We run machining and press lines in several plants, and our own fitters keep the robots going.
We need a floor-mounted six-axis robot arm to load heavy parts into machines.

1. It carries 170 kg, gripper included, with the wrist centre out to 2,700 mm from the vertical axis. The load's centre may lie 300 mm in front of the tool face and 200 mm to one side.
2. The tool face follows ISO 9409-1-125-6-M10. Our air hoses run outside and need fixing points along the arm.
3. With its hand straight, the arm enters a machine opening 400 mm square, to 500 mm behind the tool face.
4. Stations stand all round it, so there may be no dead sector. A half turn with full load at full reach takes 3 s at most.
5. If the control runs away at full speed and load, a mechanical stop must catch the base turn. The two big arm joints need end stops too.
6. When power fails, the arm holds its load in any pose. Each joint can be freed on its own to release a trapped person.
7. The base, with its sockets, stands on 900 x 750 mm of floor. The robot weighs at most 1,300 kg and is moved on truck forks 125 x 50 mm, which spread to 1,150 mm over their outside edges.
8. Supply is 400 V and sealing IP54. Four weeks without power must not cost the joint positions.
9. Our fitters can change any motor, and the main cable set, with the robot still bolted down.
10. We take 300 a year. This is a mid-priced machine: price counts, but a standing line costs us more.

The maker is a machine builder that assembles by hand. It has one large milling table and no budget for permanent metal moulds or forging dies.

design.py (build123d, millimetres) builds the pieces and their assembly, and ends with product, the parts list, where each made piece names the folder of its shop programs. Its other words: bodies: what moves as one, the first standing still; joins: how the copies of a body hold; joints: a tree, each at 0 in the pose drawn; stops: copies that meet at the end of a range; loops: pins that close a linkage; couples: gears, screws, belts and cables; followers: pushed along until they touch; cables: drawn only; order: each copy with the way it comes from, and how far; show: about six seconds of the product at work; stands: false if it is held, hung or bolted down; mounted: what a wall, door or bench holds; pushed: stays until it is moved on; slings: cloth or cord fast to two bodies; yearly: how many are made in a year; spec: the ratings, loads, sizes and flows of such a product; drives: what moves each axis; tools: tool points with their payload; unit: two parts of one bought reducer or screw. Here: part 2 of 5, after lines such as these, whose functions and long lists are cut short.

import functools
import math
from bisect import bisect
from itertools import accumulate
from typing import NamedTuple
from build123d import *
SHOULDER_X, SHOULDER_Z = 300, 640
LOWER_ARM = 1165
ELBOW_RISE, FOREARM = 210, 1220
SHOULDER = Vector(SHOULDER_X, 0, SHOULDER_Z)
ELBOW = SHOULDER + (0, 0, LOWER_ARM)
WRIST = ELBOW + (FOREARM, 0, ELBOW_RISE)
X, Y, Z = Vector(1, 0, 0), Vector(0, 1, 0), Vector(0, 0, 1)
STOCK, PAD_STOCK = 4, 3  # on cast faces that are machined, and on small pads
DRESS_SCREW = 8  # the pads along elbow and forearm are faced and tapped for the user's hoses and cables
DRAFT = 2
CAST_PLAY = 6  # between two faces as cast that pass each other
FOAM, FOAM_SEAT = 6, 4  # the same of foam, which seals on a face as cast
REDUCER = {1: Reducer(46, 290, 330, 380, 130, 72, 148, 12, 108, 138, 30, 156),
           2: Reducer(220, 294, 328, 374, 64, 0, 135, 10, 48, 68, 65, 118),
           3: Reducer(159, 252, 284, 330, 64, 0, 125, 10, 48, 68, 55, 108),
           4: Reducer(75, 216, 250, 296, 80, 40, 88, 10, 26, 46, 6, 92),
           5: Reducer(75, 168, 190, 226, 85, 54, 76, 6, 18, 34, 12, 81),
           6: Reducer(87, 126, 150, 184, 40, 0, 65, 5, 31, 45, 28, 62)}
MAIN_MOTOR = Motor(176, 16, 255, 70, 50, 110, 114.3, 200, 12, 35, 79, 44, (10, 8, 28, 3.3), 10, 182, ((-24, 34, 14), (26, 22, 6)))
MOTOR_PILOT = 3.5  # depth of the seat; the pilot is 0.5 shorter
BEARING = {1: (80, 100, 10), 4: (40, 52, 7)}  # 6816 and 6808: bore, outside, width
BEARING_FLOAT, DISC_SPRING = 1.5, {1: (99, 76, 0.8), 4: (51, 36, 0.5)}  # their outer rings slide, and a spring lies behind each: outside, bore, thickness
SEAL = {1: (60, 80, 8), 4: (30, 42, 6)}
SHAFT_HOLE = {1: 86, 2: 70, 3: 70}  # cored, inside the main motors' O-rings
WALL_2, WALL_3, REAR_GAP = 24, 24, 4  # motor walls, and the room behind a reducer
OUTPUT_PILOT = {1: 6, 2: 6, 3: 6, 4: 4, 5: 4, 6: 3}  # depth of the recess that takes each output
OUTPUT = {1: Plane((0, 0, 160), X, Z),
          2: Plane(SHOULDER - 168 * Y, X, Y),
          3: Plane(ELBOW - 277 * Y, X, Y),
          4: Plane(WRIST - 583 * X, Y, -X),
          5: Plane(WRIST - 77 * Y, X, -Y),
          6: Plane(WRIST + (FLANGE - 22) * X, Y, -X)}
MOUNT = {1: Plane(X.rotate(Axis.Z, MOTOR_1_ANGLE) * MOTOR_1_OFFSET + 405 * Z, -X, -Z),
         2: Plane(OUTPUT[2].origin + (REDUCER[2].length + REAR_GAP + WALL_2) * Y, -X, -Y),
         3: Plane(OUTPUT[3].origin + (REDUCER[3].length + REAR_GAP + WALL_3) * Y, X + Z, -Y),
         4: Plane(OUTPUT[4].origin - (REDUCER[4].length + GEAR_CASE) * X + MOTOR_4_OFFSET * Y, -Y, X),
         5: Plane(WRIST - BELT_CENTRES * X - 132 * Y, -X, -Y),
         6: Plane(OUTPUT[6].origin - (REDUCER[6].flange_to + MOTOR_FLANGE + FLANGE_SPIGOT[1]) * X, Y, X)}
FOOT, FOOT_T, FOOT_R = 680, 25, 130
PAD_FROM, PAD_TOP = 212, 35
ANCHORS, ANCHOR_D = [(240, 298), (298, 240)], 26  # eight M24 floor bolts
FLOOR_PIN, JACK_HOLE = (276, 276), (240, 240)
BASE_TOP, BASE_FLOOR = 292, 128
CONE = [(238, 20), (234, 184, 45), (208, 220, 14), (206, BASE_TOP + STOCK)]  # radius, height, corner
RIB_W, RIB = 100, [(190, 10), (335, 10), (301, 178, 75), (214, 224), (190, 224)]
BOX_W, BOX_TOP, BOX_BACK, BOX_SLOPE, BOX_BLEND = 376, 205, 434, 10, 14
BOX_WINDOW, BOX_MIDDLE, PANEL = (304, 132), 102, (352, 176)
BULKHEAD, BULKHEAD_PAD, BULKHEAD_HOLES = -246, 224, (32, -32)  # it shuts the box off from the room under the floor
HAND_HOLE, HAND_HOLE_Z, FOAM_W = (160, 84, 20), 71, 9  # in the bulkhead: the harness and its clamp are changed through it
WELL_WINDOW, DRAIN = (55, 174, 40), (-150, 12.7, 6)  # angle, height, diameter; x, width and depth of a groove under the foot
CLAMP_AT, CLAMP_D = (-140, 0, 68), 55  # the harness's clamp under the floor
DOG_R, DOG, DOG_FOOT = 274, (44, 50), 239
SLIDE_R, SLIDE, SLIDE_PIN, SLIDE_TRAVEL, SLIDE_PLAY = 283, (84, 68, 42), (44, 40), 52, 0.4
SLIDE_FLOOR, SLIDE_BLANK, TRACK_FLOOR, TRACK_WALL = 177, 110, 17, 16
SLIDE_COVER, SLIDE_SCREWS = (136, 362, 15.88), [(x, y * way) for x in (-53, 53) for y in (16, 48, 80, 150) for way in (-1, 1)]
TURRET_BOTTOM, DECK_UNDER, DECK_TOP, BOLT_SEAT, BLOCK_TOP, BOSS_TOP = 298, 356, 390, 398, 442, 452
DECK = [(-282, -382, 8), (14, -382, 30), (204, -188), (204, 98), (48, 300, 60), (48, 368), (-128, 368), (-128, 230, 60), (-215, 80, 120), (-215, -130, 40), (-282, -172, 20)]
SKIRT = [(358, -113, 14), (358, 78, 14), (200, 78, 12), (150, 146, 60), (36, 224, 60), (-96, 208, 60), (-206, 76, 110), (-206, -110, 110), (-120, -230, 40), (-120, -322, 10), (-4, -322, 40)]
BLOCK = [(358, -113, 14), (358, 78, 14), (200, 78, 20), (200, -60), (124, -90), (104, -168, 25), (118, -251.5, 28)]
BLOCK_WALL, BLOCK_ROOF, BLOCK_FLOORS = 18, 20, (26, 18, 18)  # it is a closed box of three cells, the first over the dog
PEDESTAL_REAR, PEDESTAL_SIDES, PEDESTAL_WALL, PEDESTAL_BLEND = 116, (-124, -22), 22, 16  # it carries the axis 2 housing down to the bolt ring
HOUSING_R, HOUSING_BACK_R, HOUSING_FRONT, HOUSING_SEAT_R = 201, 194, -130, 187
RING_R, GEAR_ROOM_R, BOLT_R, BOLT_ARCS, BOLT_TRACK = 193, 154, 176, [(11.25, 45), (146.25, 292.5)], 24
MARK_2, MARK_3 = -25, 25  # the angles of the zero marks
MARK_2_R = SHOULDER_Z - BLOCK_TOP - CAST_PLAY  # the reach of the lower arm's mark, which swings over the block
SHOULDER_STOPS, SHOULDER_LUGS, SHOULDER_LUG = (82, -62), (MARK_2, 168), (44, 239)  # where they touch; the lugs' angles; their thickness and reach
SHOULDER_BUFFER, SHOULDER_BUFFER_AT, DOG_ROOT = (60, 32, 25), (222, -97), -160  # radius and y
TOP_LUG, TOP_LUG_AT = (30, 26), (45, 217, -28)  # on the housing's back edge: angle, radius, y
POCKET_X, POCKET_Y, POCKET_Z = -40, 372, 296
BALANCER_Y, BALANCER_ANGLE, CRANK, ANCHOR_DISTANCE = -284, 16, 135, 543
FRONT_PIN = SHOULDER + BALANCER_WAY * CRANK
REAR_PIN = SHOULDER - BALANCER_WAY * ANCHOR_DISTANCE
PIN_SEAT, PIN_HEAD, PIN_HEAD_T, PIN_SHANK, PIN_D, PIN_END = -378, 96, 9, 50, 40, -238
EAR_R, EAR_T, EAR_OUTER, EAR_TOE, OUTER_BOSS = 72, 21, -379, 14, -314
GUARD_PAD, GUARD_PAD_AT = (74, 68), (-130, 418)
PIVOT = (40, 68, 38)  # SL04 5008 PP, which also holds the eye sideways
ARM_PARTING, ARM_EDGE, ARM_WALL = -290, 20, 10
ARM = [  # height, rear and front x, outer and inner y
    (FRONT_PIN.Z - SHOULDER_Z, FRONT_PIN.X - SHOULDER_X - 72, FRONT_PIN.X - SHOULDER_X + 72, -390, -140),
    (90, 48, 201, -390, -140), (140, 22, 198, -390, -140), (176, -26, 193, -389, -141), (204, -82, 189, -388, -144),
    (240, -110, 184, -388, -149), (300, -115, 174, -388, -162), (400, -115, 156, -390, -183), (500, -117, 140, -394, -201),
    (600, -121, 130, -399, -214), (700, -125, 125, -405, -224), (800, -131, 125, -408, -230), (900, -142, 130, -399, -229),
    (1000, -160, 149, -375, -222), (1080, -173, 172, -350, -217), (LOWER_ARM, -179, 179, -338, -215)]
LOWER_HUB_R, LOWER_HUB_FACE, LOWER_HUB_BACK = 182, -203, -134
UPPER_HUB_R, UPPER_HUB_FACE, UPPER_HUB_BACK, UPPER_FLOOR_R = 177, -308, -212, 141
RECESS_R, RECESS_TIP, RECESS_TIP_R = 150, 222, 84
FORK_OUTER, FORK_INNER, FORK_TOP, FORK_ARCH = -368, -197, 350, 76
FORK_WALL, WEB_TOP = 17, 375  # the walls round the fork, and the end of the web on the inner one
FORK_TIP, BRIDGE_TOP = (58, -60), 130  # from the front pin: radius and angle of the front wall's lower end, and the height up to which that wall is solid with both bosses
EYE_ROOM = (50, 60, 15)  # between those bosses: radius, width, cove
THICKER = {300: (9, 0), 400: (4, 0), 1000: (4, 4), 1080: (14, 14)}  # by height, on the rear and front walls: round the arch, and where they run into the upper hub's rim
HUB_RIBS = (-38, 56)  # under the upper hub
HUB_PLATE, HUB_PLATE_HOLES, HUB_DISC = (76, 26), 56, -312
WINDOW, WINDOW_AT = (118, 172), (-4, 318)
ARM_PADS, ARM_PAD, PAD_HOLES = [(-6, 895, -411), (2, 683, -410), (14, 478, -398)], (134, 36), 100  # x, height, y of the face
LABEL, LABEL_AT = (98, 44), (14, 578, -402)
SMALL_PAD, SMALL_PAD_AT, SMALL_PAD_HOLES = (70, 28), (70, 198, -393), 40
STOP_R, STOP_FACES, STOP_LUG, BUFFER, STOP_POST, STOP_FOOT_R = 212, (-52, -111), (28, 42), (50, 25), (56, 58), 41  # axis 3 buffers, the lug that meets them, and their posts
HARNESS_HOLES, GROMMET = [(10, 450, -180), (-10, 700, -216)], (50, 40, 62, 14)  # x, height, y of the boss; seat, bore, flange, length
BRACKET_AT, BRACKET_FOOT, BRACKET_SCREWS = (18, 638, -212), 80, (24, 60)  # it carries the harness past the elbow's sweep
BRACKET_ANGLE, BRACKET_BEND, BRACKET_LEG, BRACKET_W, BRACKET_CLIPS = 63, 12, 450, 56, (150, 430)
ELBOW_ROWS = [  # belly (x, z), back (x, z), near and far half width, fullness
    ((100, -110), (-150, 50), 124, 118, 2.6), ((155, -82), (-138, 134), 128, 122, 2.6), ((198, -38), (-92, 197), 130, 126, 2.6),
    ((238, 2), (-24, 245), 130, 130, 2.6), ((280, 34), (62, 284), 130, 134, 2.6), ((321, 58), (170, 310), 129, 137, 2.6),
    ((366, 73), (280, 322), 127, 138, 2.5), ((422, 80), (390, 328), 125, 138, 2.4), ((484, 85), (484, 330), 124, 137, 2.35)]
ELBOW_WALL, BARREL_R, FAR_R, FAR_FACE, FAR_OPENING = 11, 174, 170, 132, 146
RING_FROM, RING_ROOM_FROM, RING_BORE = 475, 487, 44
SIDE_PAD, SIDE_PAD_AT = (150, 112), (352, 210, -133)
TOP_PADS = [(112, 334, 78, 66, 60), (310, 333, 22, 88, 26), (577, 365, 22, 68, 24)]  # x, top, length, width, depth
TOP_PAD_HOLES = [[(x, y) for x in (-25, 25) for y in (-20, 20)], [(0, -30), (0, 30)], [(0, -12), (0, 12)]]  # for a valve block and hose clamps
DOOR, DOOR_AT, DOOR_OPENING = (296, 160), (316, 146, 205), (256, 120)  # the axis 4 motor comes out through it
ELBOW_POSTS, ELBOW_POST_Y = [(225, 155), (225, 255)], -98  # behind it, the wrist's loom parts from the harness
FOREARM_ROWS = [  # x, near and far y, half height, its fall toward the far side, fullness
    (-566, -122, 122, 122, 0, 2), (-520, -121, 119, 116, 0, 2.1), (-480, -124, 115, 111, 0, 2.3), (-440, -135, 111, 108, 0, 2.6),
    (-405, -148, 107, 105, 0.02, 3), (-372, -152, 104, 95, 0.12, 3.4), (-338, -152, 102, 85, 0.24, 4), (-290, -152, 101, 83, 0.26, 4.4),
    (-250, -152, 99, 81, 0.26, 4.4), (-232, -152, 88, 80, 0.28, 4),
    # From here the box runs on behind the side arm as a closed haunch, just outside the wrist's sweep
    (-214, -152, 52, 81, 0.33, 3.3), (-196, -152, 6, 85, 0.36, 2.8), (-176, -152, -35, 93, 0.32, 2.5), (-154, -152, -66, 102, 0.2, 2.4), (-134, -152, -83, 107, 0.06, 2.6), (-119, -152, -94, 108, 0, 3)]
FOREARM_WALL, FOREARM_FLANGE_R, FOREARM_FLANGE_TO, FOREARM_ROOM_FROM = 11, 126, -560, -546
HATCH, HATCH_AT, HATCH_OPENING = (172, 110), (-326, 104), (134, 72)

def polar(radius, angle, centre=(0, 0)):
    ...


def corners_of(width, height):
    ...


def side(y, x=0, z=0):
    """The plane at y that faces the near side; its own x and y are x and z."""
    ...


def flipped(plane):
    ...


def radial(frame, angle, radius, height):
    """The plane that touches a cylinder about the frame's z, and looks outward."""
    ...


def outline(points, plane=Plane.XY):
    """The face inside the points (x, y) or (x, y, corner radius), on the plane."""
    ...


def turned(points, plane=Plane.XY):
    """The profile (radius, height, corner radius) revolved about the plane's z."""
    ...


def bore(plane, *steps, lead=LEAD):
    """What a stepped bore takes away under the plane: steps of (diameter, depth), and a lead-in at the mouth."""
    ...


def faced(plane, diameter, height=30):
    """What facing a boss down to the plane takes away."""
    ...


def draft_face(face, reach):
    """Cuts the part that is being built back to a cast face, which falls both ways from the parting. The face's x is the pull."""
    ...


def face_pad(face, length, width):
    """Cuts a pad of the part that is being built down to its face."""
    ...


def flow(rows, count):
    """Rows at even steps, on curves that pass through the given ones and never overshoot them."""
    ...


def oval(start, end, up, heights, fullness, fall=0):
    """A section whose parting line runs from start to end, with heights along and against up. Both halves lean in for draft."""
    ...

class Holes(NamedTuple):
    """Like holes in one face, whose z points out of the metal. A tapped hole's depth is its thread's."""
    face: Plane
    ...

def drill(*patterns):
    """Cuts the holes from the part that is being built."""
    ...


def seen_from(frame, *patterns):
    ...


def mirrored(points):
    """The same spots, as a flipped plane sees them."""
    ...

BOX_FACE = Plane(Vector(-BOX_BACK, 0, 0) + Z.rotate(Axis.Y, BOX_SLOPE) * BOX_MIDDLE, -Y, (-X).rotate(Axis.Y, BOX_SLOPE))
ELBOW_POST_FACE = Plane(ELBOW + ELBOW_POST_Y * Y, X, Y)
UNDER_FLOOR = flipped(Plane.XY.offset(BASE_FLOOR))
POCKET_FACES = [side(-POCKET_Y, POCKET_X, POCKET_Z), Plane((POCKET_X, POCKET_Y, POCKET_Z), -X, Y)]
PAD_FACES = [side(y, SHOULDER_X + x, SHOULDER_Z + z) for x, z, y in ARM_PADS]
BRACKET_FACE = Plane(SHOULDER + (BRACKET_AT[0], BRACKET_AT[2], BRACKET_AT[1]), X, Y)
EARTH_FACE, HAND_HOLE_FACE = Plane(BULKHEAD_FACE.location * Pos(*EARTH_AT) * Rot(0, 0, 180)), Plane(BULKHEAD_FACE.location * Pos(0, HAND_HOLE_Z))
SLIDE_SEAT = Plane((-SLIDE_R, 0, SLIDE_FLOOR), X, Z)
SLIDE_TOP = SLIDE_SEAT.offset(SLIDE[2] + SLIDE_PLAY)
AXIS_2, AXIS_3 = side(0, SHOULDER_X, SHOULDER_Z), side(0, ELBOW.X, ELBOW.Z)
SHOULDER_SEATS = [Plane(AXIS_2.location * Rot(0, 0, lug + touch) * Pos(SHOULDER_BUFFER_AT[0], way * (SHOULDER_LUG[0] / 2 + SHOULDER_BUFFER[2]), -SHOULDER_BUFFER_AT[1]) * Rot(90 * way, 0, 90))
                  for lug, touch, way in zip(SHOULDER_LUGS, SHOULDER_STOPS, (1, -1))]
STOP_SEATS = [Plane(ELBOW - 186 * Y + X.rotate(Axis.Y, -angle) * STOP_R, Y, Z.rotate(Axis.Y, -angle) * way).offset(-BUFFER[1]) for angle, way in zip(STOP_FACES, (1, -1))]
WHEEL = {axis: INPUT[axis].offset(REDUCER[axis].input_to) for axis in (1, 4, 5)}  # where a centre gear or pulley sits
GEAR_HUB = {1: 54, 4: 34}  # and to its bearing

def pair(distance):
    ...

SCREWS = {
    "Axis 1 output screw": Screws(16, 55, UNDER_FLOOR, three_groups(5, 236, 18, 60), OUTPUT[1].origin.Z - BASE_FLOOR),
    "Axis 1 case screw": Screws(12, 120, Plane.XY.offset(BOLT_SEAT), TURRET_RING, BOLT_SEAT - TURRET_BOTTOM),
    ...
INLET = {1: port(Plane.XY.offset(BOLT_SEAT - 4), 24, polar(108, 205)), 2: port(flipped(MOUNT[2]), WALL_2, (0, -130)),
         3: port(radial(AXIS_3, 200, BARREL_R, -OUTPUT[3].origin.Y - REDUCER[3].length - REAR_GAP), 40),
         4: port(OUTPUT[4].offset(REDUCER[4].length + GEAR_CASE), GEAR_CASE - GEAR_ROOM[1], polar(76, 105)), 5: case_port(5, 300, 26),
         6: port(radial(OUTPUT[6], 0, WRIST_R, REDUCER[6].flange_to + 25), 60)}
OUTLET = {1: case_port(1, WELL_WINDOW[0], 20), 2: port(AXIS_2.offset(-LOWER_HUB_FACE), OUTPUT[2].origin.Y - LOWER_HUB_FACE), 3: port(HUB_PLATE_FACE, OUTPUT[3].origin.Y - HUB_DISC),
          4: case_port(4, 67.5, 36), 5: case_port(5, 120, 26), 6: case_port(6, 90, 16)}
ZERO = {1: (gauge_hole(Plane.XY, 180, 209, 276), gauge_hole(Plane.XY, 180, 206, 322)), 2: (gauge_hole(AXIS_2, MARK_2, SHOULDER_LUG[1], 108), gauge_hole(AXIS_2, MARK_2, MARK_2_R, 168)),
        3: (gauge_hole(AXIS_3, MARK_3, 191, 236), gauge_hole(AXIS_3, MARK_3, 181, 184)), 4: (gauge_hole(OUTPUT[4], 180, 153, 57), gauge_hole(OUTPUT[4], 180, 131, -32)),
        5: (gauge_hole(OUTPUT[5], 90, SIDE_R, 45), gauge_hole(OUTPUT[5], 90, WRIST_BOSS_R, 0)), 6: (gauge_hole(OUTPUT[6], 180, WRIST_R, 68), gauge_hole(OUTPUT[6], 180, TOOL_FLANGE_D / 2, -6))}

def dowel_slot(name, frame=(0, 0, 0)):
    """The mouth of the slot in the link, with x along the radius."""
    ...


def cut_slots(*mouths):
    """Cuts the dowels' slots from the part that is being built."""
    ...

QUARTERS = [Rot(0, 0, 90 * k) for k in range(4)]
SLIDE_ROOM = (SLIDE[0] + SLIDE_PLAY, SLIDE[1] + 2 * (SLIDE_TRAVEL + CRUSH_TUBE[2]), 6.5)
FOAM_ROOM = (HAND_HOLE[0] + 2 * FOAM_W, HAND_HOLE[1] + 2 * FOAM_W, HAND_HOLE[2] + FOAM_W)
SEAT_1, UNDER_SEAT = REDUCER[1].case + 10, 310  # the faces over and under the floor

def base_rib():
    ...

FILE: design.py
@functools.cache
def base_body():
    """The outside as cast."""
    with BuildPart() as box:
        with BuildSketch(Plane.XY.offset(-STOCK)):
            with Locations((-BOX_BACK / 2 - 70, 0)):
                Rectangle(BOX_BACK - 60, BOX_W + 4)
        extrude(amount=BOX_TOP + STOCK, taper=DRAFT)
        fillet(box.edges().group_by(Axis.Z)[-1].filter_by(Axis.X), 16)
        split(bisect_by=BOX_FACE.offset(-3), keep=Keep.BOTTOM)
        with BuildSketch(BOX_FACE.offset(3)):  # pad of the connector panel
            RectangleRounded(PANEL[0] + 4, PANEL[1] + 4, 14)
        extrude(amount=-8)
    with BuildPart() as body:
        with BuildSketch(Plane.XY.offset(-STOCK)):
            RectangleRounded(FOOT, FOOT, FOOT_R)
        extrude(amount=FOOT_T + STOCK, taper=DRAFT)
        fillet(body.edges().group_by(Axis.Z)[-1], 4)
        add(turned([(0, 10), (CONE[0][0] + 14, 10), (CONE[0][0] + 14, FOOT_T - 0.5), (CONE[0][0], FOOT_T + 0.5, 10), *CONE[1:], (0, CONE[-1][1])]))
        with PolarLocations(0, 3, -90, 270):
            add(base_rib())
        edge = FOOT / 2 - 12
        pad = outline([(PAD_FROM, PAD_FROM, 12), (edge, PAD_FROM - 6), (edge, edge, FOOT_R - 12), (PAD_FROM - 6, edge)], Plane.XY.offset(FOOT_T - 2))
        extrude([turn * pad for turn in QUARTERS], PAD_TOP + STOCK - FOOT_T + 2, taper=5)
        add(box.part)
        flank = BOX_W / 2 + 1
        with BuildSketch(Plane.YZ.offset(16 - FOOT / 2)):  # the box's sides blend into the foot
            with Locations((0, FOOT_T - 1)):
                Rectangle(2 * (flank + BOX_BLEND - 2), BOX_BLEND, align=(Align.CENTER, Align.MIN))
            with Locations(*((y, FOOT_T + BOX_BLEND - 0.5) for y, _ in pair(2 * (flank + BOX_BLEND - 1)))):
                Circle(BOX_BLEND, mode=Mode.SUBTRACT)
        extrude(amount=FOOT / 2 - 140)
        with BuildSketch(SLIDE_SEAT):  # boss of the axis 1 stop
            RectangleRounded(SLIDE_COVER[0] + 4, SLIDE_COVER[1] + 4, 14)
        extrude(amount=SLIDE[2] + STOCK, taper=1.2)
        with BuildSketch(SLIDE_SEAT):  # a web joins it to the cone
            with Locations((SLIDE_COVER[0] / 2 + 10, 0)):
                RectangleRounded(40, 160, 8)
        extrude(amount=SLIDE[2] - 1, taper=1.2)
        with BuildSketch(SLIDE_SEAT.offset(STOCK)):
            RectangleRounded(SLIDE[0] - 2 * STOCK, SLIDE_ROOM[1] - 2 * STOCK, 5)
        extrude(amount=SLIDE[2] + 2, taper=-DRAFT, mode=Mode.SUBTRACT)
        with BuildSketch(Plane.XY.offset(BOX_TOP + 5)):  # pad of the zero mark
            with Locations((-204, 0)):
                RectangleRounded(12, 26, 3)
        extrude(amount=BASE_TOP - BOX_TOP - 9, taper=1.1)
    return body.part


@functools.cache
def base_cores():
    """The room under the floor with its ribs, the connector box and the reducer's well, each with its print."""
    floor, recess, under, well = OUTPUT[1].origin.Z, REDUCER[1].output / 2 - STOCK, UNDER_SEAT / 2, REDUCER[1].flange / 2 + 6
    with BuildPart() as lower:
        add(turned([(0, -50), (218, -50), (224, -STOCK), (220, BASE_FLOOR + 6, 25), (under + 8, BASE_FLOOR + 6), (under - 6, BASE_FLOOR - STOCK), (26, BASE_FLOOR - STOCK), (26, floor + STOCK), (0, floor + STOCK)]))
        hollow = outline([(200, 16), (318, 16, 10), (288, 168, 60), (244, 192, 6), (244, BASE_FLOOR - 10, 10), (200, BASE_FLOOR - 10)], side(0))
        extrude([turn * hollow for turn in (QUARTERS[3], *QUARTERS[:2])], RIB_W / 2 - 15, both=True)
    with BuildPart() as box:
        extrude(outline([(-180, 14), (-180, BOX_TOP - 12), (-374, BOX_TOP - 12, 8), (-405, 14, 8)], side(0)), BOX_W / 2 - 18, both=True)
        add(turned([(0, 0), (240, 0), (240, BOX_TOP), (0, BOX_TOP)]), mode=Mode.SUBTRACT)
        half, under = SLIDE[0] / 2 + TRACK_WALL, SLIDE_FLOOR - TRACK_FLOOR  # metal round the stop's track
        extrude(outline([(-half - 6, BOX_TOP), (-half, under, 10), (half, under, 10), (half + 6, BOX_TOP)], side(0, -SLIDE_R)), BOX_W, both=True, mode=Mode.SUBTRACT)
        extrude(outline([(BULKHEAD, -BULKHEAD_PAD / 2, 4), (BULKHEAD, BULKHEAD_PAD / 2, 4), (-200, BULKHEAD_PAD / 2 + 6), (-200, -BULKHEAD_PAD / 2 - 6)]), BOX_TOP, mode=Mode.SUBTRACT)
        for size, depth in ((FOAM_ROOM, FOAM_SEAT), (HAND_HOLE, 44)):
            with BuildSketch(HAND_HOLE_FACE):
                RectangleRounded(*size)
            extrude(amount=-depth)
        with BuildSketch(BOX_FACE.offset(-40)):
            RectangleRounded(*BOX_WINDOW, 14)
        extrude(amount=70)
    with BuildPart() as upper:
        add(turned([(0, floor + STOCK), (recess, floor + STOCK), (recess + 0.5, floor + OUTPUT_PILOT[1] + STOCK), (SEAT_1 / 2 - 8, floor + OUTPUT_PILOT[1] + STOCK), (SEAT_1 / 2 + 2, floor - 4, 10),
                    (219, floor - 4, 12), (218, 180, 20), (well + 1, 208, 25), (well, BASE_TOP + STOCK), (well - 5, BASE_TOP + 45), (0, BASE_TOP + 45)]))
    return lower.part, box.part, upper.part


def round_the_foot(points):
    return [tuple(Vector(*p).rotate(Axis.Z, 90 * k))[:2] for k in range(4) for p in points]


PAD_FACE = Plane.XY.offset(PAD_TOP)
BASE_HOLES = [Holes(PAD_FACE, round_the_foot(ANCHORS), ANCHOR_D, PAD_TOP), Holes(PAD_FACE, round_the_foot([FLOOR_PIN]), 16, PAD_TOP),
              Holes(PAD_FACE, round_the_foot([JACK_HOLE]), 20, PAD_TOP, "tapped through"),
              SCREWS["Axis 1 output screw"].clear(), SCREWS["Panel screw"].tapped(), SCREWS["Stop cover screw"].tapped(), ZERO[1][0],
              SCREWS["Earth screw"].tapped(), SCREWS["Gland screw"].tapped(), Holes(UNDER_FLOOR, [CLAMP_AT[:2]], 8, 14.5, "tapped"),
              Holes(Plane((-SLIDE_R, BOX_W / 2, SLIDE_FLOOR + 4.5), X, Y), [(0, 0)], 8, 27),  # drains the stop's track
              Holes(radial(Plane.XY, WELL_WINDOW[0], CONE[0][0], WELL_WINDOW[1]), [(0, 0)], WELL_WINDOW[2], 40, "blind")]  # drains the well, and gives onto the reducer's grease outlet
DRAIN_FACE = flipped(Plane((DRAIN[0], 245, DRAIN[2]), Y, Z))  # drains the room under the floor
BASE_SLOT = dowel_slot("Axis 1 output")


def make_base():
    with BuildPart() as base:
        add(base_body())
        add(list(base_cores()), mode=Mode.SUBTRACT)
        add([faced(flipped(Plane.XY), 2 * FOOT), faced(Plane.XY.offset(BASE_TOP), FOOT), faced(BOX_FACE, 500), faced(UNDER_FLOOR, UNDER_SEAT)], mode=Mode.SUBTRACT)
        with Locations(*(turn * Pos(PAD_FROM + 60, PAD_FROM + 60, PAD_TOP + 10) for turn in QUARTERS)):
            Box(136, 136, 20, mode=Mode.SUBTRACT)
        seat = OUTPUT[1].offset(OUTPUT_PILOT[1])
        add([faced(seat, SEAT_1), bore(seat, (REDUCER[1].output, OUTPUT_PILOT[1])), bore(OUTPUT[1], (SEAL[1][0], 40))], mode=Mode.SUBTRACT)
        with BuildSketch(SLIDE_TOP):
            Rectangle(SLIDE_COVER[0] + 3, SLIDE_COVER[1] + 6)
        extrude(amount=8, mode=Mode.SUBTRACT)
        with BuildSketch(SLIDE_SEAT):
            RectangleRounded(*SLIDE_ROOM)
        extrude(amount=SLIDE[2] + 2, mode=Mode.SUBTRACT)
        with BuildSketch(DRAIN_FACE):
            Rectangle(200, DRAIN[1])
        extrude(amount=DRAIN[2], mode=Mode.SUBTRACT)
        cut_slots(BASE_SLOT)
        drill(*BASE_HOLES)
    return base.part


# ================================================================ turret
FAR_EAR = 2 * BALANCER_Y - EAR_OUTER - EAR_T
INNER_BOSS = BALANCER_Y + PIVOT[2] / 2 + 0.2
TURRET_PARTING = Plane.XY.offset(DECK_UNDER)
MOTOR_1_AT = (MOUNT[1].origin.X, MOUNT[1].origin.Y)
GEAR_ROOF = WHEEL[1].origin.Z + GEAR_HUB[1]
BLOCK_WINDOW, BLOCK_WINDOWS = 36, [(240, 40), (270, -73), (176, -158)]  # in the block's floor, for the prints of its cores
TUBE_HOLE = 68
TOP_LUG_FACE = radial(AXIS_2, TOP_LUG_AT[0], TOP_LUG_AT[1], -TOP_LUG_AT[2])


def turret_ear(y):
    """One ear of the balancer's rear fork, with its near face at y."""
    pin = (REAR_PIN.X, REAR_PIN.Z)
    slope = math.degrees(math.atan2(pin[1] - DECK_TOP, pin[0] - EAR_TOE) - math.asin(EAR_R / math.dist(pin, (EAR_TOE, DECK_TOP)))) - 90
    with BuildPart() as ear:
        with BuildSketch(side(y)):
            with Locations(pin):
                Circle(EAR_R)
            Polygon((DECK[0][0] + 3, DECK_TOP - 12), (EAR_TOE - 16, DECK_TOP - 12), (EAR_TOE - 16, DECK_TOP + 2), polar(EAR_R - 0.3, slope, pin), (DECK[0][0] + 3, pin[1]), align=None)
        extrude(amount=-EAR_T)
        fillet([e for e in ear.edges().filter_by(Plane.XZ) if e.center().Z > DECK_TOP + 3], 5)
    return ear.part


def inner_boss(plane, root):
    """The cone that carries the far end of a balancer pin; the plane lies at y = 0."""
    return turned([(0, -root), (42, -root), (40, -INNER_BOSS - 20, 8), (20, STOCK - INNER_BOSS), (0, STOCK - INNER_BOSS)], plane)


def pin_core(plane):
    return turned([(0, 400), (21, 400), (21, -OUTER_BOSS - 8), (15, -OUTER_BOSS - 8), (15, -PIN_END), (0, -PIN_END)], plane)


def pin_seat(plane):
    """The counterbore, the two bores in line and the spot face of a balancer pin."""
    seat, boss = plane.offset(-PIN_SEAT), plane.offset(-INNER_BOSS)
    blind = Holes(boss, [(0, 0)], PIN_D, PIN_END + 4 - INNER_BOSS, "blind")
    return [faced(seat, PIN_HEAD + 2), bore(seat, (PIN_SHANK, INNER_BOSS - PIN_SEAT)), *blind.cutters()]


def turret_pedestal():
    """It runs from the bolt ring's roof and the block's top up into the axis 2 housing, and flares at its foot."""
    (near, far), roof, blend, front = PEDESTAL_SIDES, BOLT_SEAT - 4, PEDESTAL_BLEND, BLOCK[0][0] - 3
    with BuildPart() as pedestal:
        extrude(outline([(PEDESTAL_REAR - blend, roof - 6), (front - 24, roof - 6), (front, roof + 12), (front + 8, BLOCK_TOP - 6, 60), (440, 508), (SHOULDER_X, SHOULDER_Z),
                         (PEDESTAL_REAR, 600), (PEDESTAL_REAR, roof + 2, blend - 3), (PEDESTAL_REAR - blend, roof - 1)], side(far)), far - near)
        for y, way, start, end, wide in ((far, 1, BLOCK[2][0] + 6, front, 3 * blend), (near, -1, PEDESTAL_REAR + 12, front - 50, blend)):
            cove = [(y - way, BLOCK_TOP - 6), (y + way * wide, BLOCK_TOP - 6), (y + way * wide, BLOCK_TOP - 0.5), (y + way * wide / 4, BLOCK_TOP + wide / 8, 10), (y - way, BLOCK_TOP + blend + wide / 12)]
            extrude(outline(cove, Plane.YZ.offset(start)), end - start)
    return pedestal.part


@functools.cache
def turret_body():
    """The outside as cast."""
    rear_pin = side(0, REAR_PIN.X, REAR_PIN.Z)
    with BuildPart() as housing:
        front, back = HOUSING_FRONT, MOUNT[2].origin.Y + STOCK
        add(turned([(0, front), (HOUSING_R, front, 3), (HOUSING_BACK_R, back - 7, 3), (HOUSING_SEAT_R + 1, back - 7), (HOUSING_SEAT_R, back), (0, back)], Plane(SHOULDER, X, Y)))
        add(turret_pedestal())
        for angle in SHOULDER_LUGS:
            with BuildSketch(AXIS_2.offset(-SHOULDER_BUFFER_AT[1])):
                with Locations(Rot(0, 0, angle) * Pos(SHOULDER_LUG[1], 0)):
                    Rectangle(SHOULDER_LUG[1] - HOUSING_R + 8, SHOULDER_LUG[0], align=(Align.MAX, Align.CENTER))
            extrude(amount=SHOULDER_BUFFER[0] / 2, both=True)
        with BuildSketch(TOP_LUG_FACE):
            RectangleRounded(*TOP_LUG, 6)
        extrude(amount=-30, taper=-8)
    with BuildPart() as body:
        extrude(outline(DECK, TURRET_PARTING), DECK_TOP - DECK_UNDER, taper=DRAFT)
        extrude(outline(SKIRT, TURRET_PARTING), TURRET_BOTTOM + 2 - DECK_UNDER, taper=1.2)
        with BuildPart() as block:
            extrude(outline(BLOCK, TURRET_PARTING), BLOCK_TOP - DECK_UNDER, taper=1.2)
            fillet(block.edges().group_by(Axis.Z)[-1], 5)
        add(turned([(0, TURRET_BOTTOM - STOCK), (RING_R - 1, TURRET_BOTTOM - STOCK), (RING_R, TURRET_BOTTOM + 6), (RING_R, DECK_TOP - 4), (RING_R - 2, BOLT_SEAT + STOCK), (BOLT_R - 14, BOLT_SEAT + STOCK),
                    (BOLT_R - 17, BOLT_SEAT - 4, 3), (86, BOLT_SEAT - 4, 6), (56, 422, 25), (53, BOSS_TOP + STOCK), (0, BOSS_TOP + STOCK)]))
        with BuildSketch(TURRET_PARTING):  # seat of the axis 1 motor
            with Locations(MOTOR_1_AT):
                RectangleRounded(MAIN_MOTOR.frame + 4, MAIN_MOTOR.frame + 4, 20)
        extrude(amount=MOUNT[1].origin.Z + STOCK - DECK_UNDER, taper=DRAFT)
        shape = [(-82, POCKET_Y + STOCK + 1), (-82, 312), (-66, 312), (-66, POCKET_Y - 26, 8), (66, POCKET_Y - 26, 8), (66, 312), (82, 312), (82, POCKET_Y + STOCK + 1)]
        for way in (-1, 1):  # pads of the fork pockets, each on two ribs
            extrude(outline([(POCKET_X + p[0], way * p[1], *p[2:]) for p in shape], TURRET_PARTING), POCKET_Z - 50 - DECK_UNDER, taper=1.2)
        with BuildSketch(TURRET_PARTING):  # the far ribs go on to the skirt, above the axis 1 stop
            with Locations(*((POCKET_X + x, 240) for x, _ in pair(146))):
                Rectangle(13, 160)
        extrude(amount=TURRET_BOTTOM + 6 - DECK_UNDER, taper=1.2)
        with BuildSketch(Plane.XY.offset(TURRET_BOTTOM + 4)):  # the dog of the axis 1 stop
            with Locations((DOG_R, 0)):
                RectangleRounded(DOG[0] + 3, DOG[1] + 3, 8)
        extrude(amount=DOG_FOOT - TURRET_BOTTOM - 4, taper=1.2)
        add([turret_ear(EAR_OUTER), turret_ear(FAR_EAR), housing.part, inner_boss(rear_pin, FAR_EAR + 10)])
        add(turned([(0, -OUTER_BOSS), (48, -OUTER_BOSS, 5), (50, -EAR_OUTER - 8), (PIN_HEAD / 2, -EAR_OUTER - 8), (PIN_HEAD / 2, 3 - PIN_SEAT), (0, 3 - PIN_SEAT)], rear_pin))
        with BuildSketch(side(EAR_OUTER + 2, *GUARD_PAD_AT)):
            RectangleRounded(*GUARD_PAD, 14)
        extrude(amount=6)
        for y, z, d in ((-7, 410, 46), (-49, 368, 24)):  # bosses on the front face
            with BuildSketch(Plane((BLOCK[0][0] - 6, y, z), Y, X)):
                Circle(d / 2)
            extrude(amount=12)
            with BuildSketch(Plane((BLOCK[0][0], y, z), Y, X)):
                RegularPolygon(d / 3.5, 6, major_radius=False)
            extrude(amount=14)
    return body.part


@functools.cache
def turret_cores():
    """The axis 1 gear room and the hollows of deck, block and pedestal, each with its prints; the axis 2 well and the pin's hole."""
    pilot, (near, far) = REDUCER[1].case / 2 - STOCK, PEDESTAL_SIDES
    with BuildPart() as gears:
        add(turned([(0, 255), (pilot - 4, 255), (pilot, TURRET_BOTTOM - STOCK), (pilot, 305), (GEAR_ROOM_R, 305), (GEAR_ROOM_R - 1, GEAR_ROOF, 12), (64, GEAR_ROOF), (60, GEAR_ROOF - STOCK), (46, GEAR_ROOF - STOCK),
                    (46, GEAR_ROOF + 7), (30, GEAR_ROOF + 7), (30, BOSS_TOP + STOCK), (27, BOSS_TOP + 40), (0, BOSS_TOP + 40)]))
        with Locations(MOTOR_1_AT):
            add(turned([(0, 315), (SHAFT_HOLE[1] / 2 + 2, 315, 5), (SHAFT_HOLE[1] / 2, MOUNT[1].origin.Z + STOCK), (SHAFT_HOLE[1] / 2 - 3, 445), (0, 445)]))
    with BuildPart() as hollow:
        under, front, inside = Plane.XY.offset(TURRET_BOTTOM + 2), BLOCK[0][0] - BLOCK_WALL, PEDESTAL_REAR + PEDESTAL_WALL
        cells = ([(front, 60, 14), (218, 60, 14), (218, far, 14), (front, far, 14)], [(front, far - PEDESTAL_WALL, 12), (212, far - PEDESTAL_WALL, 12), (186, near + PEDESTAL_WALL, 12), (front, near + PEDESTAL_WALL, 12)],
                 [(300, near, 6), (168, near, 14), (124, -172, 14), (133, -222, 12)])
        for cell, window, floor in zip(cells, BLOCK_WINDOWS, BLOCK_FLOORS):
            with BuildPart() as room:
                extrude(outline(cell, under.offset(floor)), BLOCK_TOP - BLOCK_ROOF - under.origin.Z - floor)
                fillet(room.edges().filter_by(Plane.XY), 5)
            with Locations(under * Pos(*window)):
                add(turned([(0, -40), (BLOCK_WINDOW / 2 - 2, -40), (BLOCK_WINDOW / 2, 0), (BLOCK_WINDOW / 2, floor + 8), (0, floor + 8)]))
        with BuildPart() as room:
            extrude(outline([(inside, BOLT_SEAT + 2, 14), (230, BOLT_SEAT + 2), (230, 390), (front - 14, 390), (front - 14, 440, 8), (230, 440, 40), (inside, 530, 6)], side(far - PEDESTAL_WALL - 1)), far - near - 2 * PEDESTAL_WALL - 2)
        face = outline([(-128, -182, 10), (-106, -226, 50), (-106, -307, 6), (-8, -307, 30), (98, -246, 10), (86, -186, 10), (-20, -207, 200)], under)
        extrude(face, DECK_TOP - 24 - under.origin.Z, taper=1)
        extrude(face, -40, taper=3)
    with BuildPart() as well:
        r = REDUCER[2]
        add(turned([(0, 20), (r.flange / 2 - 1, 20), (r.flange / 2 - 1, r.flange_to - 3), (r.case / 2 - 2, r.flange_to - 3), (r.case / 2 - 2, r.length + REAR_GAP, 2),
                    (SHAFT_HOLE[2] / 2, r.length + REAR_GAP), (SHAFT_HOLE[2] / 2, 170), (0, 170)], OUTPUT[2]))
    return gears.part, hollow.part, well.part, pin_core(side(0, REAR_PIN.X, REAR_PIN.Z))


GUARD_FACE = side(EAR_OUTER - 4, *GUARD_PAD_AT)
TURRET_HOLES = [SCREWS["Axis 1 case screw"].clear(), SCREWS["Axis 1 motor screw"].tapped(), INLET[1], ZERO[1][1], ZERO[2][0],
                SCREWS["Axis 2 case screw"].clear(), SCREWS["Axis 2 motor screw"].tapped(WALL_2), INLET[2], SCREWS["Clip screw"].tapped(),
                SCREWS["Rear pin screw"].tapped(), Holes(GUARD_FACE, corners_of(40, 38), 8, EAR_T + 4, "tapped through"), Holes(TOP_LUG_FACE, [(0, 0)], 8, 12, "tapped"),
                SCREWS["Near pocket screw"].tapped(29), SCREWS["Far pocket screw"].tapped(29)]
TURRET_SLOTS = {axis: dowel_slot(f"Axis {axis} case") for axis in (1, 2)}


@functools.cache
def turret_casting():
    with BuildPart() as casting:
        add(turret_body())
        add(list(turret_cores()), mode=Mode.SUBTRACT)
    return casting.part


def make_turret():
    under, roof, r = flipped(Plane.XY.offset(TURRET_BOTTOM)), flipped(Plane.XY.offset(GEAR_ROOF)), REDUCER[2]
    with BuildPart() as turret:
        add(turret_casting())
        add([faced(under, 2 * RING_R + 14), bore(under, (REDUCER[1].case, 11))], mode=Mode.SUBTRACT)
        add([faced(roof.offset(0.5), 132, 6), bore(roof.offset(0.5), (BEARING[1][1], BEARING[1][2] + 0.5 + BEARING_FLOAT))], mode=Mode.SUBTRACT)
        top = Plane.XY.offset(BOSS_TOP)
        add([faced(top, 130), bore(top, (SEAL[1][1], SEAL[1][2]), (TUBE_HOLE, BOSS_TOP - GEAR_ROOF - BEARING[1][2]))], mode=Mode.SUBTRACT)
        for first, last in BOLT_ARCS:
            with BuildSketch(Plane.XY.offset(BOLT_SEAT)):
                SlotArc(Edge.make_circle(BOLT_R, start_angle=first, end_angle=last), BOLT_TRACK)
            extrude(amount=10, mode=Mode.SUBTRACT)
        with BuildSketch(flipped(MOUNT[1])):
            RectangleRounded(MAIN_MOTOR.frame + 10, MAIN_MOTOR.frame + 10, 14)
        extrude(amount=60, mode=Mode.SUBTRACT)
        add(bore(flipped(MOUNT[1]), (MAIN_MOTOR.pilot, MOTOR_PILOT)), mode=Mode.SUBTRACT)
        seat = flipped(OUTPUT[2].offset(r.flange_to))
        add([faced(seat, r.flange + 5, 34), bore(seat, (r.case, r.length + 1 - r.flange_to))], mode=Mode.SUBTRACT)
        add([faced(flipped(MOUNT[2]), 2 * HOUSING_SEAT_R + 4, 8), bore(flipped(MOUNT[2]), (MAIN_MOTOR.pilot, MOTOR_PILOT))], mode=Mode.SUBTRACT)
        add(pin_seat(side(0, REAR_PIN.X, REAR_PIN.Z)), mode=Mode.SUBTRACT)
        for face in POCKET_FACES:
            with Locations(face * Pos(0, DECK_UNDER - POCKET_Z - 60, 10)):
                Box(184, 120, 20, mode=Mode.SUBTRACT)
        cut_slots(*TURRET_SLOTS.values())
        drill(*TURRET_HOLES)
    return turret.part


# ================================================================ lower arm, about axis 2
def arm_section(height, rear, front, outer, inner, edge):
    lean = math.tan(math.radians(DRAFT + 0.5))
    out, back = lean * (ARM_PARTING - outer), lean * (inner - ARM_PARTING)
    return [(rear, ARM_PARTING), (rear + out, outer, edge), (front - out, outer, edge), (front, ARM_PARTING), (front - back, inner, edge), (rear + back, inner, edge)]


def arm_loft(rows, edge, count):
    return Solid.make_loft([outline(arm_section(*row, edge), Plane.XY.offset(row[0])).outer_wire() for row in flow(rows, count)])


def arm_end(row, way):
    """The round end beyond a row: half its section, swept half a turn about the joint."""
    middle, points = (row[1] + row[2]) / 2, arm_section(*row, ARM_EDGE)
    half = outline([(middle, row[3]), *points[2:5], (middle, row[4])], Plane.XY.offset(row[0]))
    return Solid.revolve(half, 180, Axis((middle, 0, row[0]), -way * Y))


ARM_FOOT, ARM_TOP = Plane((0, 0, 0), X, Y), Plane((0, 0, LOWER_ARM), X, Y)
ARM_PIN = side(0, FRONT_PIN.X - SHOULDER_X, FRONT_PIN.Z - SHOULDER_Z)
NOSE_ROOM, FLANGE_ROOM = {axis: REDUCER[axis].case + 6 for axis in (2, 3)}, (REDUCER[3].flange + 6, -245)  # bored round the reducers' turning cases
STOP_POST_FEET, STOP_POST_H = [seat.origin - SHOULDER + seat.z_dir * (STOCK - STOP_POST[0] / 2) - 50 * Y for seat in STOP_SEATS], 78
BRACKET_BOSS = (BRACKET_FOOT + 8, BRACKET_W + 6)
BRACKET_SEAT = Plane(BRACKET_FACE.origin - SHOULDER + X * BRACKET_FOOT / 2, X, Y)

def lower_hub():
    with BuildPart() as hub:
        add(turned([(0, LOWER_HUB_FACE), (136, LOWER_HUB_FACE), (140, LOWER_HUB_FACE + 3), (LOWER_HUB_R + 1, LOWER_HUB_FACE + 3, 3), (LOWER_HUB_R - 1, LOWER_HUB_BACK + STOCK), (0, LOWER_HUB_BACK + STOCK)], ARM_FOOT))
        extrude(outline([(-150, 80), (60, 80), (60, WEB_TOP), (-100, WEB_TOP), (-112, 200, 200)], side(FORK_INNER - 1)), -19, taper=DRAFT)  # web up to the arm's rear edge
    return hub.part


@functools.cache
def arm_body():
    """The outside as cast."""
    with BuildPart() as body:
        add([arm_loft(ARM, ARM_EDGE, 44), arm_end(ARM[0], -1), arm_end(ARM[-1], 1)])
        add(lower_hub())
        add(turned([(0, -262), (UPPER_HUB_R - 10, -262), (UPPER_HUB_R - 1, -246), (UPPER_HUB_R - 2, UPPER_HUB_BACK + STOCK), (0, UPPER_HUB_BACK + STOCK)], ARM_TOP))
        for x, z, y in ARM_PADS:
            with BuildSketch(side(y + 16, x, z)):
                SlotOverall(ARM_PAD[0] + 4, ARM_PAD[1] + 4)
            extrude(amount=16 + 2, taper=5)
        with BuildSketch(side(LABEL_AT[2] + 8, *LABEL_AT[:2])):
            RectangleRounded(*LABEL, 4)
        extrude(amount=8, taper=5)
        with BuildSketch(side(SMALL_PAD_AT[2] + 8, *SMALL_PAD_AT[:2])):
            SlotOverall(*SMALL_PAD, rotation=90)
        extrude(amount=8, taper=5)
        for x, z, y in HARNESS_HOLES:
            with BuildSketch(Plane((x, y - 22, z), X, Y)):
                Circle(GROMMET[2] / 2 + 8)
            extrude(amount=22 + 3, taper=5)
        with BuildSketch(BRACKET_SEAT.offset(-16)):
            RectangleRounded(*BRACKET_BOSS, 8)
        extrude(amount=16 + 2, taper=5)
        for at, seat in zip(STOP_POST_FEET, STOP_SEATS):  # posts of the axis 3 buffers, and a rib from one to the other
            with BuildSketch(Plane(at, seat.z_dir, Y)):
                RectangleRounded(*STOP_POST, 8)
            extrude(amount=STOP_POST_H, taper=DRAFT)
            with BuildSketch(Plane(at, seat.z_dir, Y)):
                Circle(STOP_FOOT_R)
            extrude(amount=20, taper=10)
        front, rear = STOP_POST_FEET
        with BuildSketch(Plane((front + rear) / 2, front - rear, Y)):
            Rectangle((front - rear).length, 24)
        extrude(amount=66, taper=DRAFT)
        dog = [seat.from_local_coords((0, inward, STOCK + 1)) - SHOULDER for seat, way in zip(SHOULDER_SEATS, (1, -1)) for inward in (19, -24)[::way]]
        with BuildPart():  # the dog of axis 2, whose inner face is curved round the turret's housing
            reach = DOG_ROOT - SHOULDER_BUFFER_AT[1] - SHOULDER_BUFFER[0] / 2
            extrude(outline([(p.X, p.Z, 5) for p in dog], side(DOG_ROOT)), reach, taper=1.2)
            with BuildSketch(side(DOG_ROOT)):
                Circle(HOUSING_R + CAST_PLAY)
            extrude(amount=reach, taper=-1.2, mode=Mode.SUBTRACT)
        foot = (dog[0] + dog[3]) / 2
        with BuildSketch(Plane((foot.X, DOG_ROOT - 20, foot.Z), dog[0] - dog[3], Y)):  # its foot joins the hub to the arm's wall
            RectangleRounded(136, 104, 34)
        extrude(amount=LOWER_HUB_BACK - DOG_ROOT + 18, taper=8)
        for plane, angle, radius, height in ((ARM_FOOT.offset(FORK_INNER), MARK_2, MARK_2_R, 58), (ARM_TOP.offset(ARM_PARTING), MARK_3, UPPER_HUB_R + 15, 74)):  # zero marks
            with BuildSketch(plane):
                with Locations(Rot(0, 0, -angle) * Pos(radius, 0)):
                    RectangleRounded(38, 36, 5, align=(Align.MAX, Align.CENTER))
            extrude(amount=height, taper=DRAFT)
        floor, nose = OUTPUT[2].origin.Y + STOCK, NOSE_ROOM[2] / 2 - STOCK  # the wells of both hubs
        add(turned([(0, floor), (REDUCER[2].output / 2 - STOCK, floor), (REDUCER[2].output / 2 - 3, floor + 4), (nose, floor + 4, 3), (nose + 2, -100), (0, -100)], ARM_FOOT), mode=Mode.SUBTRACT)
        floor, nose, rim, step = OUTPUT[3].origin.Y + STOCK, NOSE_ROOM[3] / 2 - STOCK, FLANGE_ROOM[0] / 2 - STOCK, FLANGE_ROOM[1] + 3
        add(turned([(0, floor), (REDUCER[3].output / 2 - STOCK, floor), (REDUCER[3].output / 2 - 3, floor + 4), (nose, floor + 4, 3), (nose + 1, step, 3), (rim, step, 2), (rim + 1.5, -200), (0, -200)], ARM_TOP), mode=Mode.SUBTRACT)
    return body.part


def arm_recess(depth):
    """The egg-shaped mouth over the upper hub."""
    tip = RECESS_TIP_R - RECESS_TIP
    flank = (RECESS_R ** 2 - RECESS_TIP_R ** 2 - tip ** 2) / (2 * (RECESS_R - RECESS_TIP_R))
    touch = polar(RECESS_TIP_R, math.degrees(math.atan2(tip, -flank)), (0, tip))
    with BuildSketch(side(depth, 0, LOWER_ARM)) as egg:
        with BuildLine():
            ThreePointArc((-RECESS_R, 0), (0, RECESS_R), (RECESS_R, 0))
            RadiusArc((RECESS_R, 0), touch, RECESS_R - flank)
            ThreePointArc(touch, (0, -RECESS_TIP), (-touch[0], touch[1]))
            RadiusArc((-touch[0], touch[1]), (-RECESS_R, 0), RECESS_R - flank)
        make_face()
    return egg.sketch


@functools.cache
def arm_prints():
    """Where the core comes out of the arm: the fork, the window and the upper recess."""
    pin = (ARM_PIN.origin.X, ARM_PIN.origin.Z)
    with BuildPart() as fork:
        face = outline([(-215, -215, 60), (225, -215, 60), (225, -62, 20), polar(*FORK_TIP, pin), (pin[0] + 58, pin[1] - 22, 30), (pin[0] + 54, 150, 200), (pin[0] + 38, 262, 100), (126, FORK_TOP + 35), (-215, FORK_TOP + 35)], side(ARM_PARTING))
        extrude(face, ARM_PARTING - FORK_OUTER, taper=DRAFT + 0.5)
        extrude(face, ARM_PARTING - FORK_INNER, taper=DRAFT + 0.5)
        arch = [(FORK_OUTER - 1, -250), (FORK_INNER + 1, -250), (FORK_INNER + 1, FORK_TOP - 4, FORK_ARCH), (ARM_PARTING, FORK_TOP), (FORK_OUTER - 1, FORK_TOP - 4, FORK_ARCH)]
        extrude(outline(arch, Plane.YZ), 250, both=True, mode=Mode.INTERSECT)  # the rear wall closes over the balancer in an arch
    with BuildPart() as window:
        with BuildSketch(side(FORK_OUTER + 4, *WINDOW_AT)):
            SlotOverall(WINDOW[1] + 2, WINDOW[0] + 2, rotation=90)
        extrude(amount=60, taper=DRAFT)
    with BuildPart() as recess:
        extrude(arm_recess(UPPER_HUB_FACE), 125, taper=DRAFT)
    return fork.part, window.part, recess.part, pin_core(ARM_PIN)


@functools.cache
def arm_core():
    rows = [(150, 30, 180, -360, -162), (230, -70, 170, -372, -170)]
    for z, rear, front, outer, inner in ARM[6:-1]:
        wall = FORK_WALL if z <= 400 else ARM_WALL + 3 * (z <= 500)
        behind, ahead = THICKER.get(z, (0, 0))
        rows += [(z, rear + wall + behind, front - ARM_WALL - ahead, outer + ARM_WALL + 1, inner - wall)]
    fork, window, recess, pin = arm_prints()
    with BuildPart() as hub:  # the upper hub's floor with its raised middle, spokes and ribs
        add(turned([(0, HUB_DISC - 2), (46, HUB_DISC - 2), (48, HUB_DISC), (62, HUB_DISC), (64, UPPER_HUB_FACE - 1), (UPPER_FLOOR_R, UPPER_HUB_FACE - 1, 4), (160, -280), (UPPER_HUB_R + 5, -250), (UPPER_HUB_R + 5, -200), (0, -200)], ARM_TOP))
        for angle in (90, 210, 330):
            with Locations(side(UPPER_HUB_FACE, 0, LOWER_ARM) * Rot(0, 0, angle) * Pos(96, 0)):
                Box(76, 46, 9)
        with Locations(side(UPPER_HUB_FACE, 0, LOWER_ARM + 106)):
            Cylinder(24, 16)
        rib = [(-200, LOWER_ARM - 120), (UPPER_HUB_FACE + 3, LOWER_ARM - 120), (UPPER_HUB_FACE + 3, LOWER_ARM - 150), (-345, LOWER_ARM - 260), (-200, LOWER_ARM - 330)]
        extrude([outline(rib, Plane.YZ.offset(x)) for x in HUB_RIBS], 5, both=True)
    with BuildPart() as bridge:  # it ties the outer cheek to the lower hub, round the front of the balancer's eye
        tip, (radius, width, cove) = polar(*FORK_TIP), EYE_ROOM
        extrude(outline([(tip[0], -20), tip, (80, -87), (80, BRIDGE_TOP), (tip[0], 40)], ARM_PIN.offset(-FORK_INNER - 4)), FORK_INNER - FORK_OUTER + 8)
        add(turned([(0, -width / 2), (radius, -width / 2, cove), (radius, width / 2, cove), (0, width / 2)], ARM_PIN.offset(-BALANCER_Y)), mode=Mode.SUBTRACT)
    with BuildPart() as core:
        add(arm_loft(rows, ARM_EDGE - ARM_WALL, 30))
        add([fork, window, recess])
        add(turned([(0, -FORK_INNER - 4), (66, -FORK_INNER - 4), (66, 12 - FORK_INNER), (38, 40 - FORK_INNER), (0, 40 - FORK_INNER)], ARM_PIN), mode=Mode.SUBTRACT)  # the inner boss flares into the fork's inner wall
        add([hub.part, bridge.part, lower_hub(), inner_boss(ARM_PIN, LOWER_HUB_FACE + 12), turned([(0, -OUTER_BOSS), (48, -OUTER_BOSS, 5), (50, 8 - FORK_OUTER), (0, 8 - FORK_OUTER)], ARM_PIN)], mode=Mode.SUBTRACT)
        for x, z, y in ARM_PADS:  # metal behind the tapped holes
            with BuildSketch(side(y + 10, x, z)):
                SlotOverall(*ARM_PAD)
            extrude(amount=-16, mode=Mode.SUBTRACT)
        add(pin)
    return core.part


ARM_HOLES = seen_from(SHOULDER, SCREWS["Axis 2 output screw"].tapped(), SCREWS["Axis 3 outer screw"].clear(), SCREWS["Axis 3 inner screw"].clear(),
                      SCREWS["Front pin screw"].tapped(), SCREWS["Hub plate screw"].tapped(), *(Holes(face, pair(PAD_HOLES), 8, 15.5, "tapped") for face in PAD_FACES),
                      Holes(side(SMALL_PAD_AT[2], SHOULDER_X + SMALL_PAD_AT[0], SHOULDER_Z + SMALL_PAD_AT[1]), [(0, -SMALL_PAD_HOLES / 2), (0, SMALL_PAD_HOLES / 2)], 6, 11, "tapped"),
                      *(Holes(seat, [(0, 0)], 12, 18, "tapped") for seat in STOP_SEATS), SCREWS["Front buffer screw"].tapped(), SCREWS["Rear buffer screw"].tapped(),
                      SCREWS["Bracket screw"].tapped(22), OUTLET[2], OUTLET[3], ZERO[2][1], ZERO[3][0])
ARM_COUNTERBORES = seen_from(SHOULDER, SCREWS["Axis 3 outer screw"].sunk(12), SCREWS["Axis 3 inner screw"].sunk(12))
ARM_SLOTS = [dowel_slot(f"Axis {axis} output", SHOULDER) for axis in (2, 3)]
STOP_FLATS = [*((seat, BUFFER[0] + 4) for seat in STOP_SEATS), *((seat, SHOULDER_BUFFER[0] + 4) for seat in SHOULDER_SEATS)]  # each with its width along y
STOP_FLAT = 70  # along the radius


def make_lower_arm():
    with BuildPart() as arm:
        add(arm_body())
        add(arm_core(), mode=Mode.SUBTRACT)
        for hub, axis, back in ((ARM_FOOT, 2, LOWER_HUB_BACK), (ARM_TOP, 3, UPPER_HUB_BACK)):
            seat = hub.offset(OUTPUT[axis].origin.Y + OUTPUT_PILOT[axis])
            add([faced(hub.offset(back), 2 * LOWER_HUB_R + 2 if axis == 2 else 2 * UPPER_HUB_R + 2, 6), faced(seat, NOSE_ROOM[axis], 34), bore(seat, (REDUCER[axis].output, OUTPUT_PILOT[axis]))], mode=Mode.SUBTRACT)
        add(faced(ARM_TOP.offset(FLANGE_ROOM[1]), FLANGE_ROOM[0], 38), mode=Mode.SUBTRACT)
        with Locations(BRACKET_SEAT * Pos(0, 0, 3)):
            Box(*BRACKET_BOSS, 6, mode=Mode.SUBTRACT)
        add([*pin_seat(ARM_PIN), faced(side(HUB_DISC, 0, LOWER_ARM), 96, 6)], mode=Mode.SUBTRACT)
        for x, z, y in ARM_PADS:
            with Locations(side(y, x, z) * Pos(0, 0, 3)):
                Box(ARM_PAD[0] + 6, ARM_PAD[1] + 6, 6, mode=Mode.SUBTRACT)
        for x, z, y in HARNESS_HOLES:
            boss = Plane((x, y, z), X, Y)
            add([faced(boss, GROMMET[2] + 16, 6), bore(boss, (GROMMET[0], 34))], mode=Mode.SUBTRACT)
        for seat, width in STOP_FLATS:
            with Locations(Pos(-SHOULDER) * Plane(seat.origin, Y, seat.z_dir).location * Pos(5, 0, 6)):
                Box(width + 10, STOP_FLAT, 12, mode=Mode.SUBTRACT)
        cut_slots(*ARM_SLOTS)
        drill(*ARM_COUNTERBORES, *ARM_HOLES)
    return arm.part


# ================================================================ elbow housing, about axis 3
BARREL = Plane((0, 0, 0), X, Y)
ELBOW_FACE = OUTPUT[3].origin.Y + REDUCER[3].flange_to
RING = Plane((0, 0, ELBOW_RISE), Y, X)
DOOR_SEAT = Plane(DOOR_AT, X, Y)
RING_TO = OUTPUT[4].origin.X - SHOULDER_X - REDUCER[4].flange_to


def elbow_loft(wall, rows):
    sections = []
    for bx, bz, tx, tz, near, far, fullness in flow([(*belly, *back, *rest) for belly, back, *rest in rows], 18):
        belly, back = Vector(bx, 0, bz), Vector(tx, 0, tz)
        inward = (back - belly).normalized() * wall
        sections.append(oval(belly + inward, back - inward, Y, (far - wall, near - wall), fullness))
    return Solid.make_loft(sections)


@functools.cache
def elbow_body():
    """The outside as cast."""
    ring_r, r = REDUCER[4].flange / 2, REDUCER[3]
    with BuildPart() as body:
        add(elbow_loft(0, ELBOW_ROWS))
        add(turned([(0, ELBOW_FACE - STOCK), (BARREL_R - 3, ELBOW_FACE - STOCK), (BARREL_R, -120), (BARREL_R + 3, 0), (FAR_R - 2, FAR_FACE + STOCK), (0, FAR_FACE + STOCK)], BARREL))
        add(turned([(0, RING_FROM - 6), (ring_r, RING_FROM, 14), (ring_r, RING_TO + 8), (0, RING_TO + 8)], RING))
        draft_face(RING.offset(RING_TO + 5.5), 170)
        with BuildSketch(side(SIDE_PAD_AT[2] + 34, *SIDE_PAD_AT[:2])):
            RectangleRounded(SIDE_PAD[0] + 6, SIDE_PAD[1] + 6, 46)
        extrude(amount=34, taper=5)
        with BuildSketch(side(-105, 446, 216)):
            SlotCenterToCenter(36, 28, rotation=90)
        extrude(amount=26, taper=5)
        lug = [polar(160, STOP_LUG[0] - 0.5), polar(252, STOP_LUG[0] - 0.3), polar(252, STOP_LUG[1] - 2), polar(160, STOP_LUG[1] - 0.5)]
        extrude(outline([(*p, 6) for p in lug], side(-100)), 104, taper=DRAFT)
        with BuildSketch(side(-100)):  # zero mark of axis 3
            with Locations(Rot(0, 0, MARK_3) * Pos(BARREL_R - 4, 0)):
                RectangleRounded(26, 34, 4)
        extrude(amount=102, taper=DRAFT)
        with BuildSketch(ZERO[4][0].seen_from(ELBOW).face):  # zero mark of axis 4
            RectangleRounded(24, 18, 4)
        extrude(amount=-10, taper=-5)
        for x, top, length, width, deep in TOP_PADS:
            with BuildSketch(side(0, x, top + (PAD_STOCK - deep) / 2)):
                RectangleRounded(length, deep + PAD_STOCK, 4)
            extrude(amount=width / 2, both=True, taper=1.2)
        with BuildSketch(DOOR_SEAT.offset(-76)):  # frame of the hatch
            RectangleRounded(DOOR[0] + 6, DOOR[1] + 6, 39)
        extrude(amount=76 + STOCK, taper=DRAFT)
        floor = OUTPUT[3].origin.Y + r.length + REAR_GAP  # the reducer's well
        add(turned([(0, floor), (r.case / 2 - STOCK - 1, floor, 2), (r.case / 2 - 2.5, ELBOW_FACE - 10), (0, ELBOW_FACE - 10)], BARREL), mode=Mode.SUBTRACT)
    return body.part


@functools.cache
def elbow_prints():
    ring, wall, shaft = REDUCER[4].case / 2, MOUNT[3].origin.Y, SHAFT_HOLE[3] / 2
    with BuildPart() as door:
        with BuildSketch(DOOR_SEAT.offset(-58)):
            RectangleRounded(DOOR_OPENING[0] + 4, DOOR_OPENING[1] + 4, 28)
        extrude(amount=100, taper=DRAFT)
    return (door.part, turned([(0, wall - 44), (shaft - 2, wall - 44), (shaft, wall - WALL_3), (shaft, wall + 8), (0, wall + 8)], BARREL),
            turned([(0, FAR_FACE - 30), (FAR_OPENING, FAR_FACE - 30), (FAR_OPENING, FAR_FACE + STOCK), (FAR_OPENING - 4, FAR_FACE + 45), (0, FAR_FACE + 45)], BARREL),
            turned([(0, RING_ROOM_FROM), (ring + 2.5, RING_ROOM_FROM, 2), (ring + 2.5, RING_TO - RING_BORE - 4), (ring - 3, RING_TO - RING_BORE + 2), (ring - 3, RING_TO + 50), (0, RING_TO + 56)], RING))


@functools.cache
def elbow_core():
    wall, inside = MOUNT[3].origin.Y + STOCK, FAR_R - ELBOW_WALL
    last = ELBOW_ROWS[-1]
    with BuildPart() as core:
        add(elbow_loft(ELBOW_WALL, [*ELBOW_ROWS[:-1], ((RING_ROOM_FROM + 6, last[0][1]), (RING_ROOM_FROM + 6, last[1][1]), *last[2:])]))
        add(turned([(0, wall), (inside, wall, 12), (inside + 4, 0), (inside, FAR_FACE - 24, 6), (0, FAR_FACE - 24)], BARREL))
        add(list(elbow_prints()))
        x, top, length, width, deep = TOP_PADS[0]  # the tall pad is hollow under its tapped holes
        with BuildSketch(Plane((x, 0, top - 19))):
            RectangleRounded(length - 2 * ELBOW_WALL, width - 2 * ELBOW_WALL, 8)
        extrude(amount=-deep)
        with BuildSketch(side(ELBOW_POST_Y)):  # bosses of the couplings' posts
            with Locations(*ELBOW_POSTS):
                Circle(9)
        extrude(amount=26, taper=-10, mode=Mode.SUBTRACT)
    return core.part


TOP_PAD_FACES = [Plane((x, 0, top), X, Z) for x, top, *_ in TOP_PADS]
ELBOW_HOLES = seen_from(ELBOW, SCREWS["Axis 3 case screw"].tapped(), SCREWS["Axis 3 motor screw"].tapped(WALL_3), INLET[3], ZERO[3][1], ZERO[4][0],
                        Holes(ELBOW_POST_FACE, mirrored(ELBOW_POSTS), 6, 12, "tapped"),
                        SCREWS["Axis 4 case screw"].tapped(), SCREWS["Elbow cover screw"].tapped(), SCREWS["Elbow hatch screw"].tapped())
ELBOW_HOLES += [Holes(face, spots, DRESS_SCREW, 11, "tapped", 2) for face, spots in zip(TOP_PAD_FACES, TOP_PAD_HOLES)]
ELBOW_SLOTS = {axis: dowel_slot(f"Axis {axis} case", ELBOW) for axis in (3, 4)}
MOTOR_3_FACE = 256


def make_elbow():
    r, near, ring, wall = REDUCER[3], side(ELBOW_FACE), RING.offset(RING_TO), BARREL.offset(MOUNT[3].origin.Y)
    with BuildPart() as elbow:
        add(elbow_body())
        add(elbow_core(), mode=Mode.SUBTRACT)
        add([faced(near, 2 * BARREL_R + 10), bore(near, (r.case, r.length + 1 - r.flange_to))], mode=Mode.SUBTRACT)
        add([faced(BARREL.offset(FAR_FACE), 2 * FAR_R + 10), faced(wall, MOTOR_3_FACE, 8), bore(wall, (MAIN_MOTOR.pilot, MOTOR_PILOT))], mode=Mode.SUBTRACT)
        add([faced(ring, REDUCER[4].flange + 30), bore(ring, (REDUCER[4].case, RING_BORE + 4))], mode=Mode.SUBTRACT)
        with BuildSketch(DOOR_SEAT):
            RectangleRounded(DOOR[0] + 4, DOOR[1] + 4, 38)
        extrude(amount=8, mode=Mode.SUBTRACT)
        for face, (_, _, length, width, _) in zip(TOP_PAD_FACES, TOP_PADS):
            face_pad(face, length, width)
        cut_slots(*ELBOW_SLOTS.values())
        drill(*ELBOW_HOLES)
    return elbow.part


# ================================================================ forearm, about the wrist centre
FOREARM_FACE = OUTPUT[4].origin.X - WRIST.X - OUTPUT_PILOT[4]
FOREARM_REAR = Plane((FOREARM_FACE, 0, 0), Y, -X)
HATCH_SEAT = Plane((*HATCH_AT, 0), X, Y)
FOREARM_HOLLOW = [(FOREARM_ROOM_FROM, -121.5, 120.5, 119, 0, 2), *FOREARM_ROWS[1:8],  # its sections come earlier toward the front, so that the sloping wall keeps its thickness
                  (-254, -152, 99, 81, 0.26, 4.4), (-240, -152, 88, 80, 0.28, 4), (-222, -152, 52, 81, 0.33, 3.3), (-203, -152, 6, 81, 0.36, 2.8), (-181, -152, -35, 80, 0.32, 2.5), (-158, -152, -68, 72, 0.2, 2.4)]
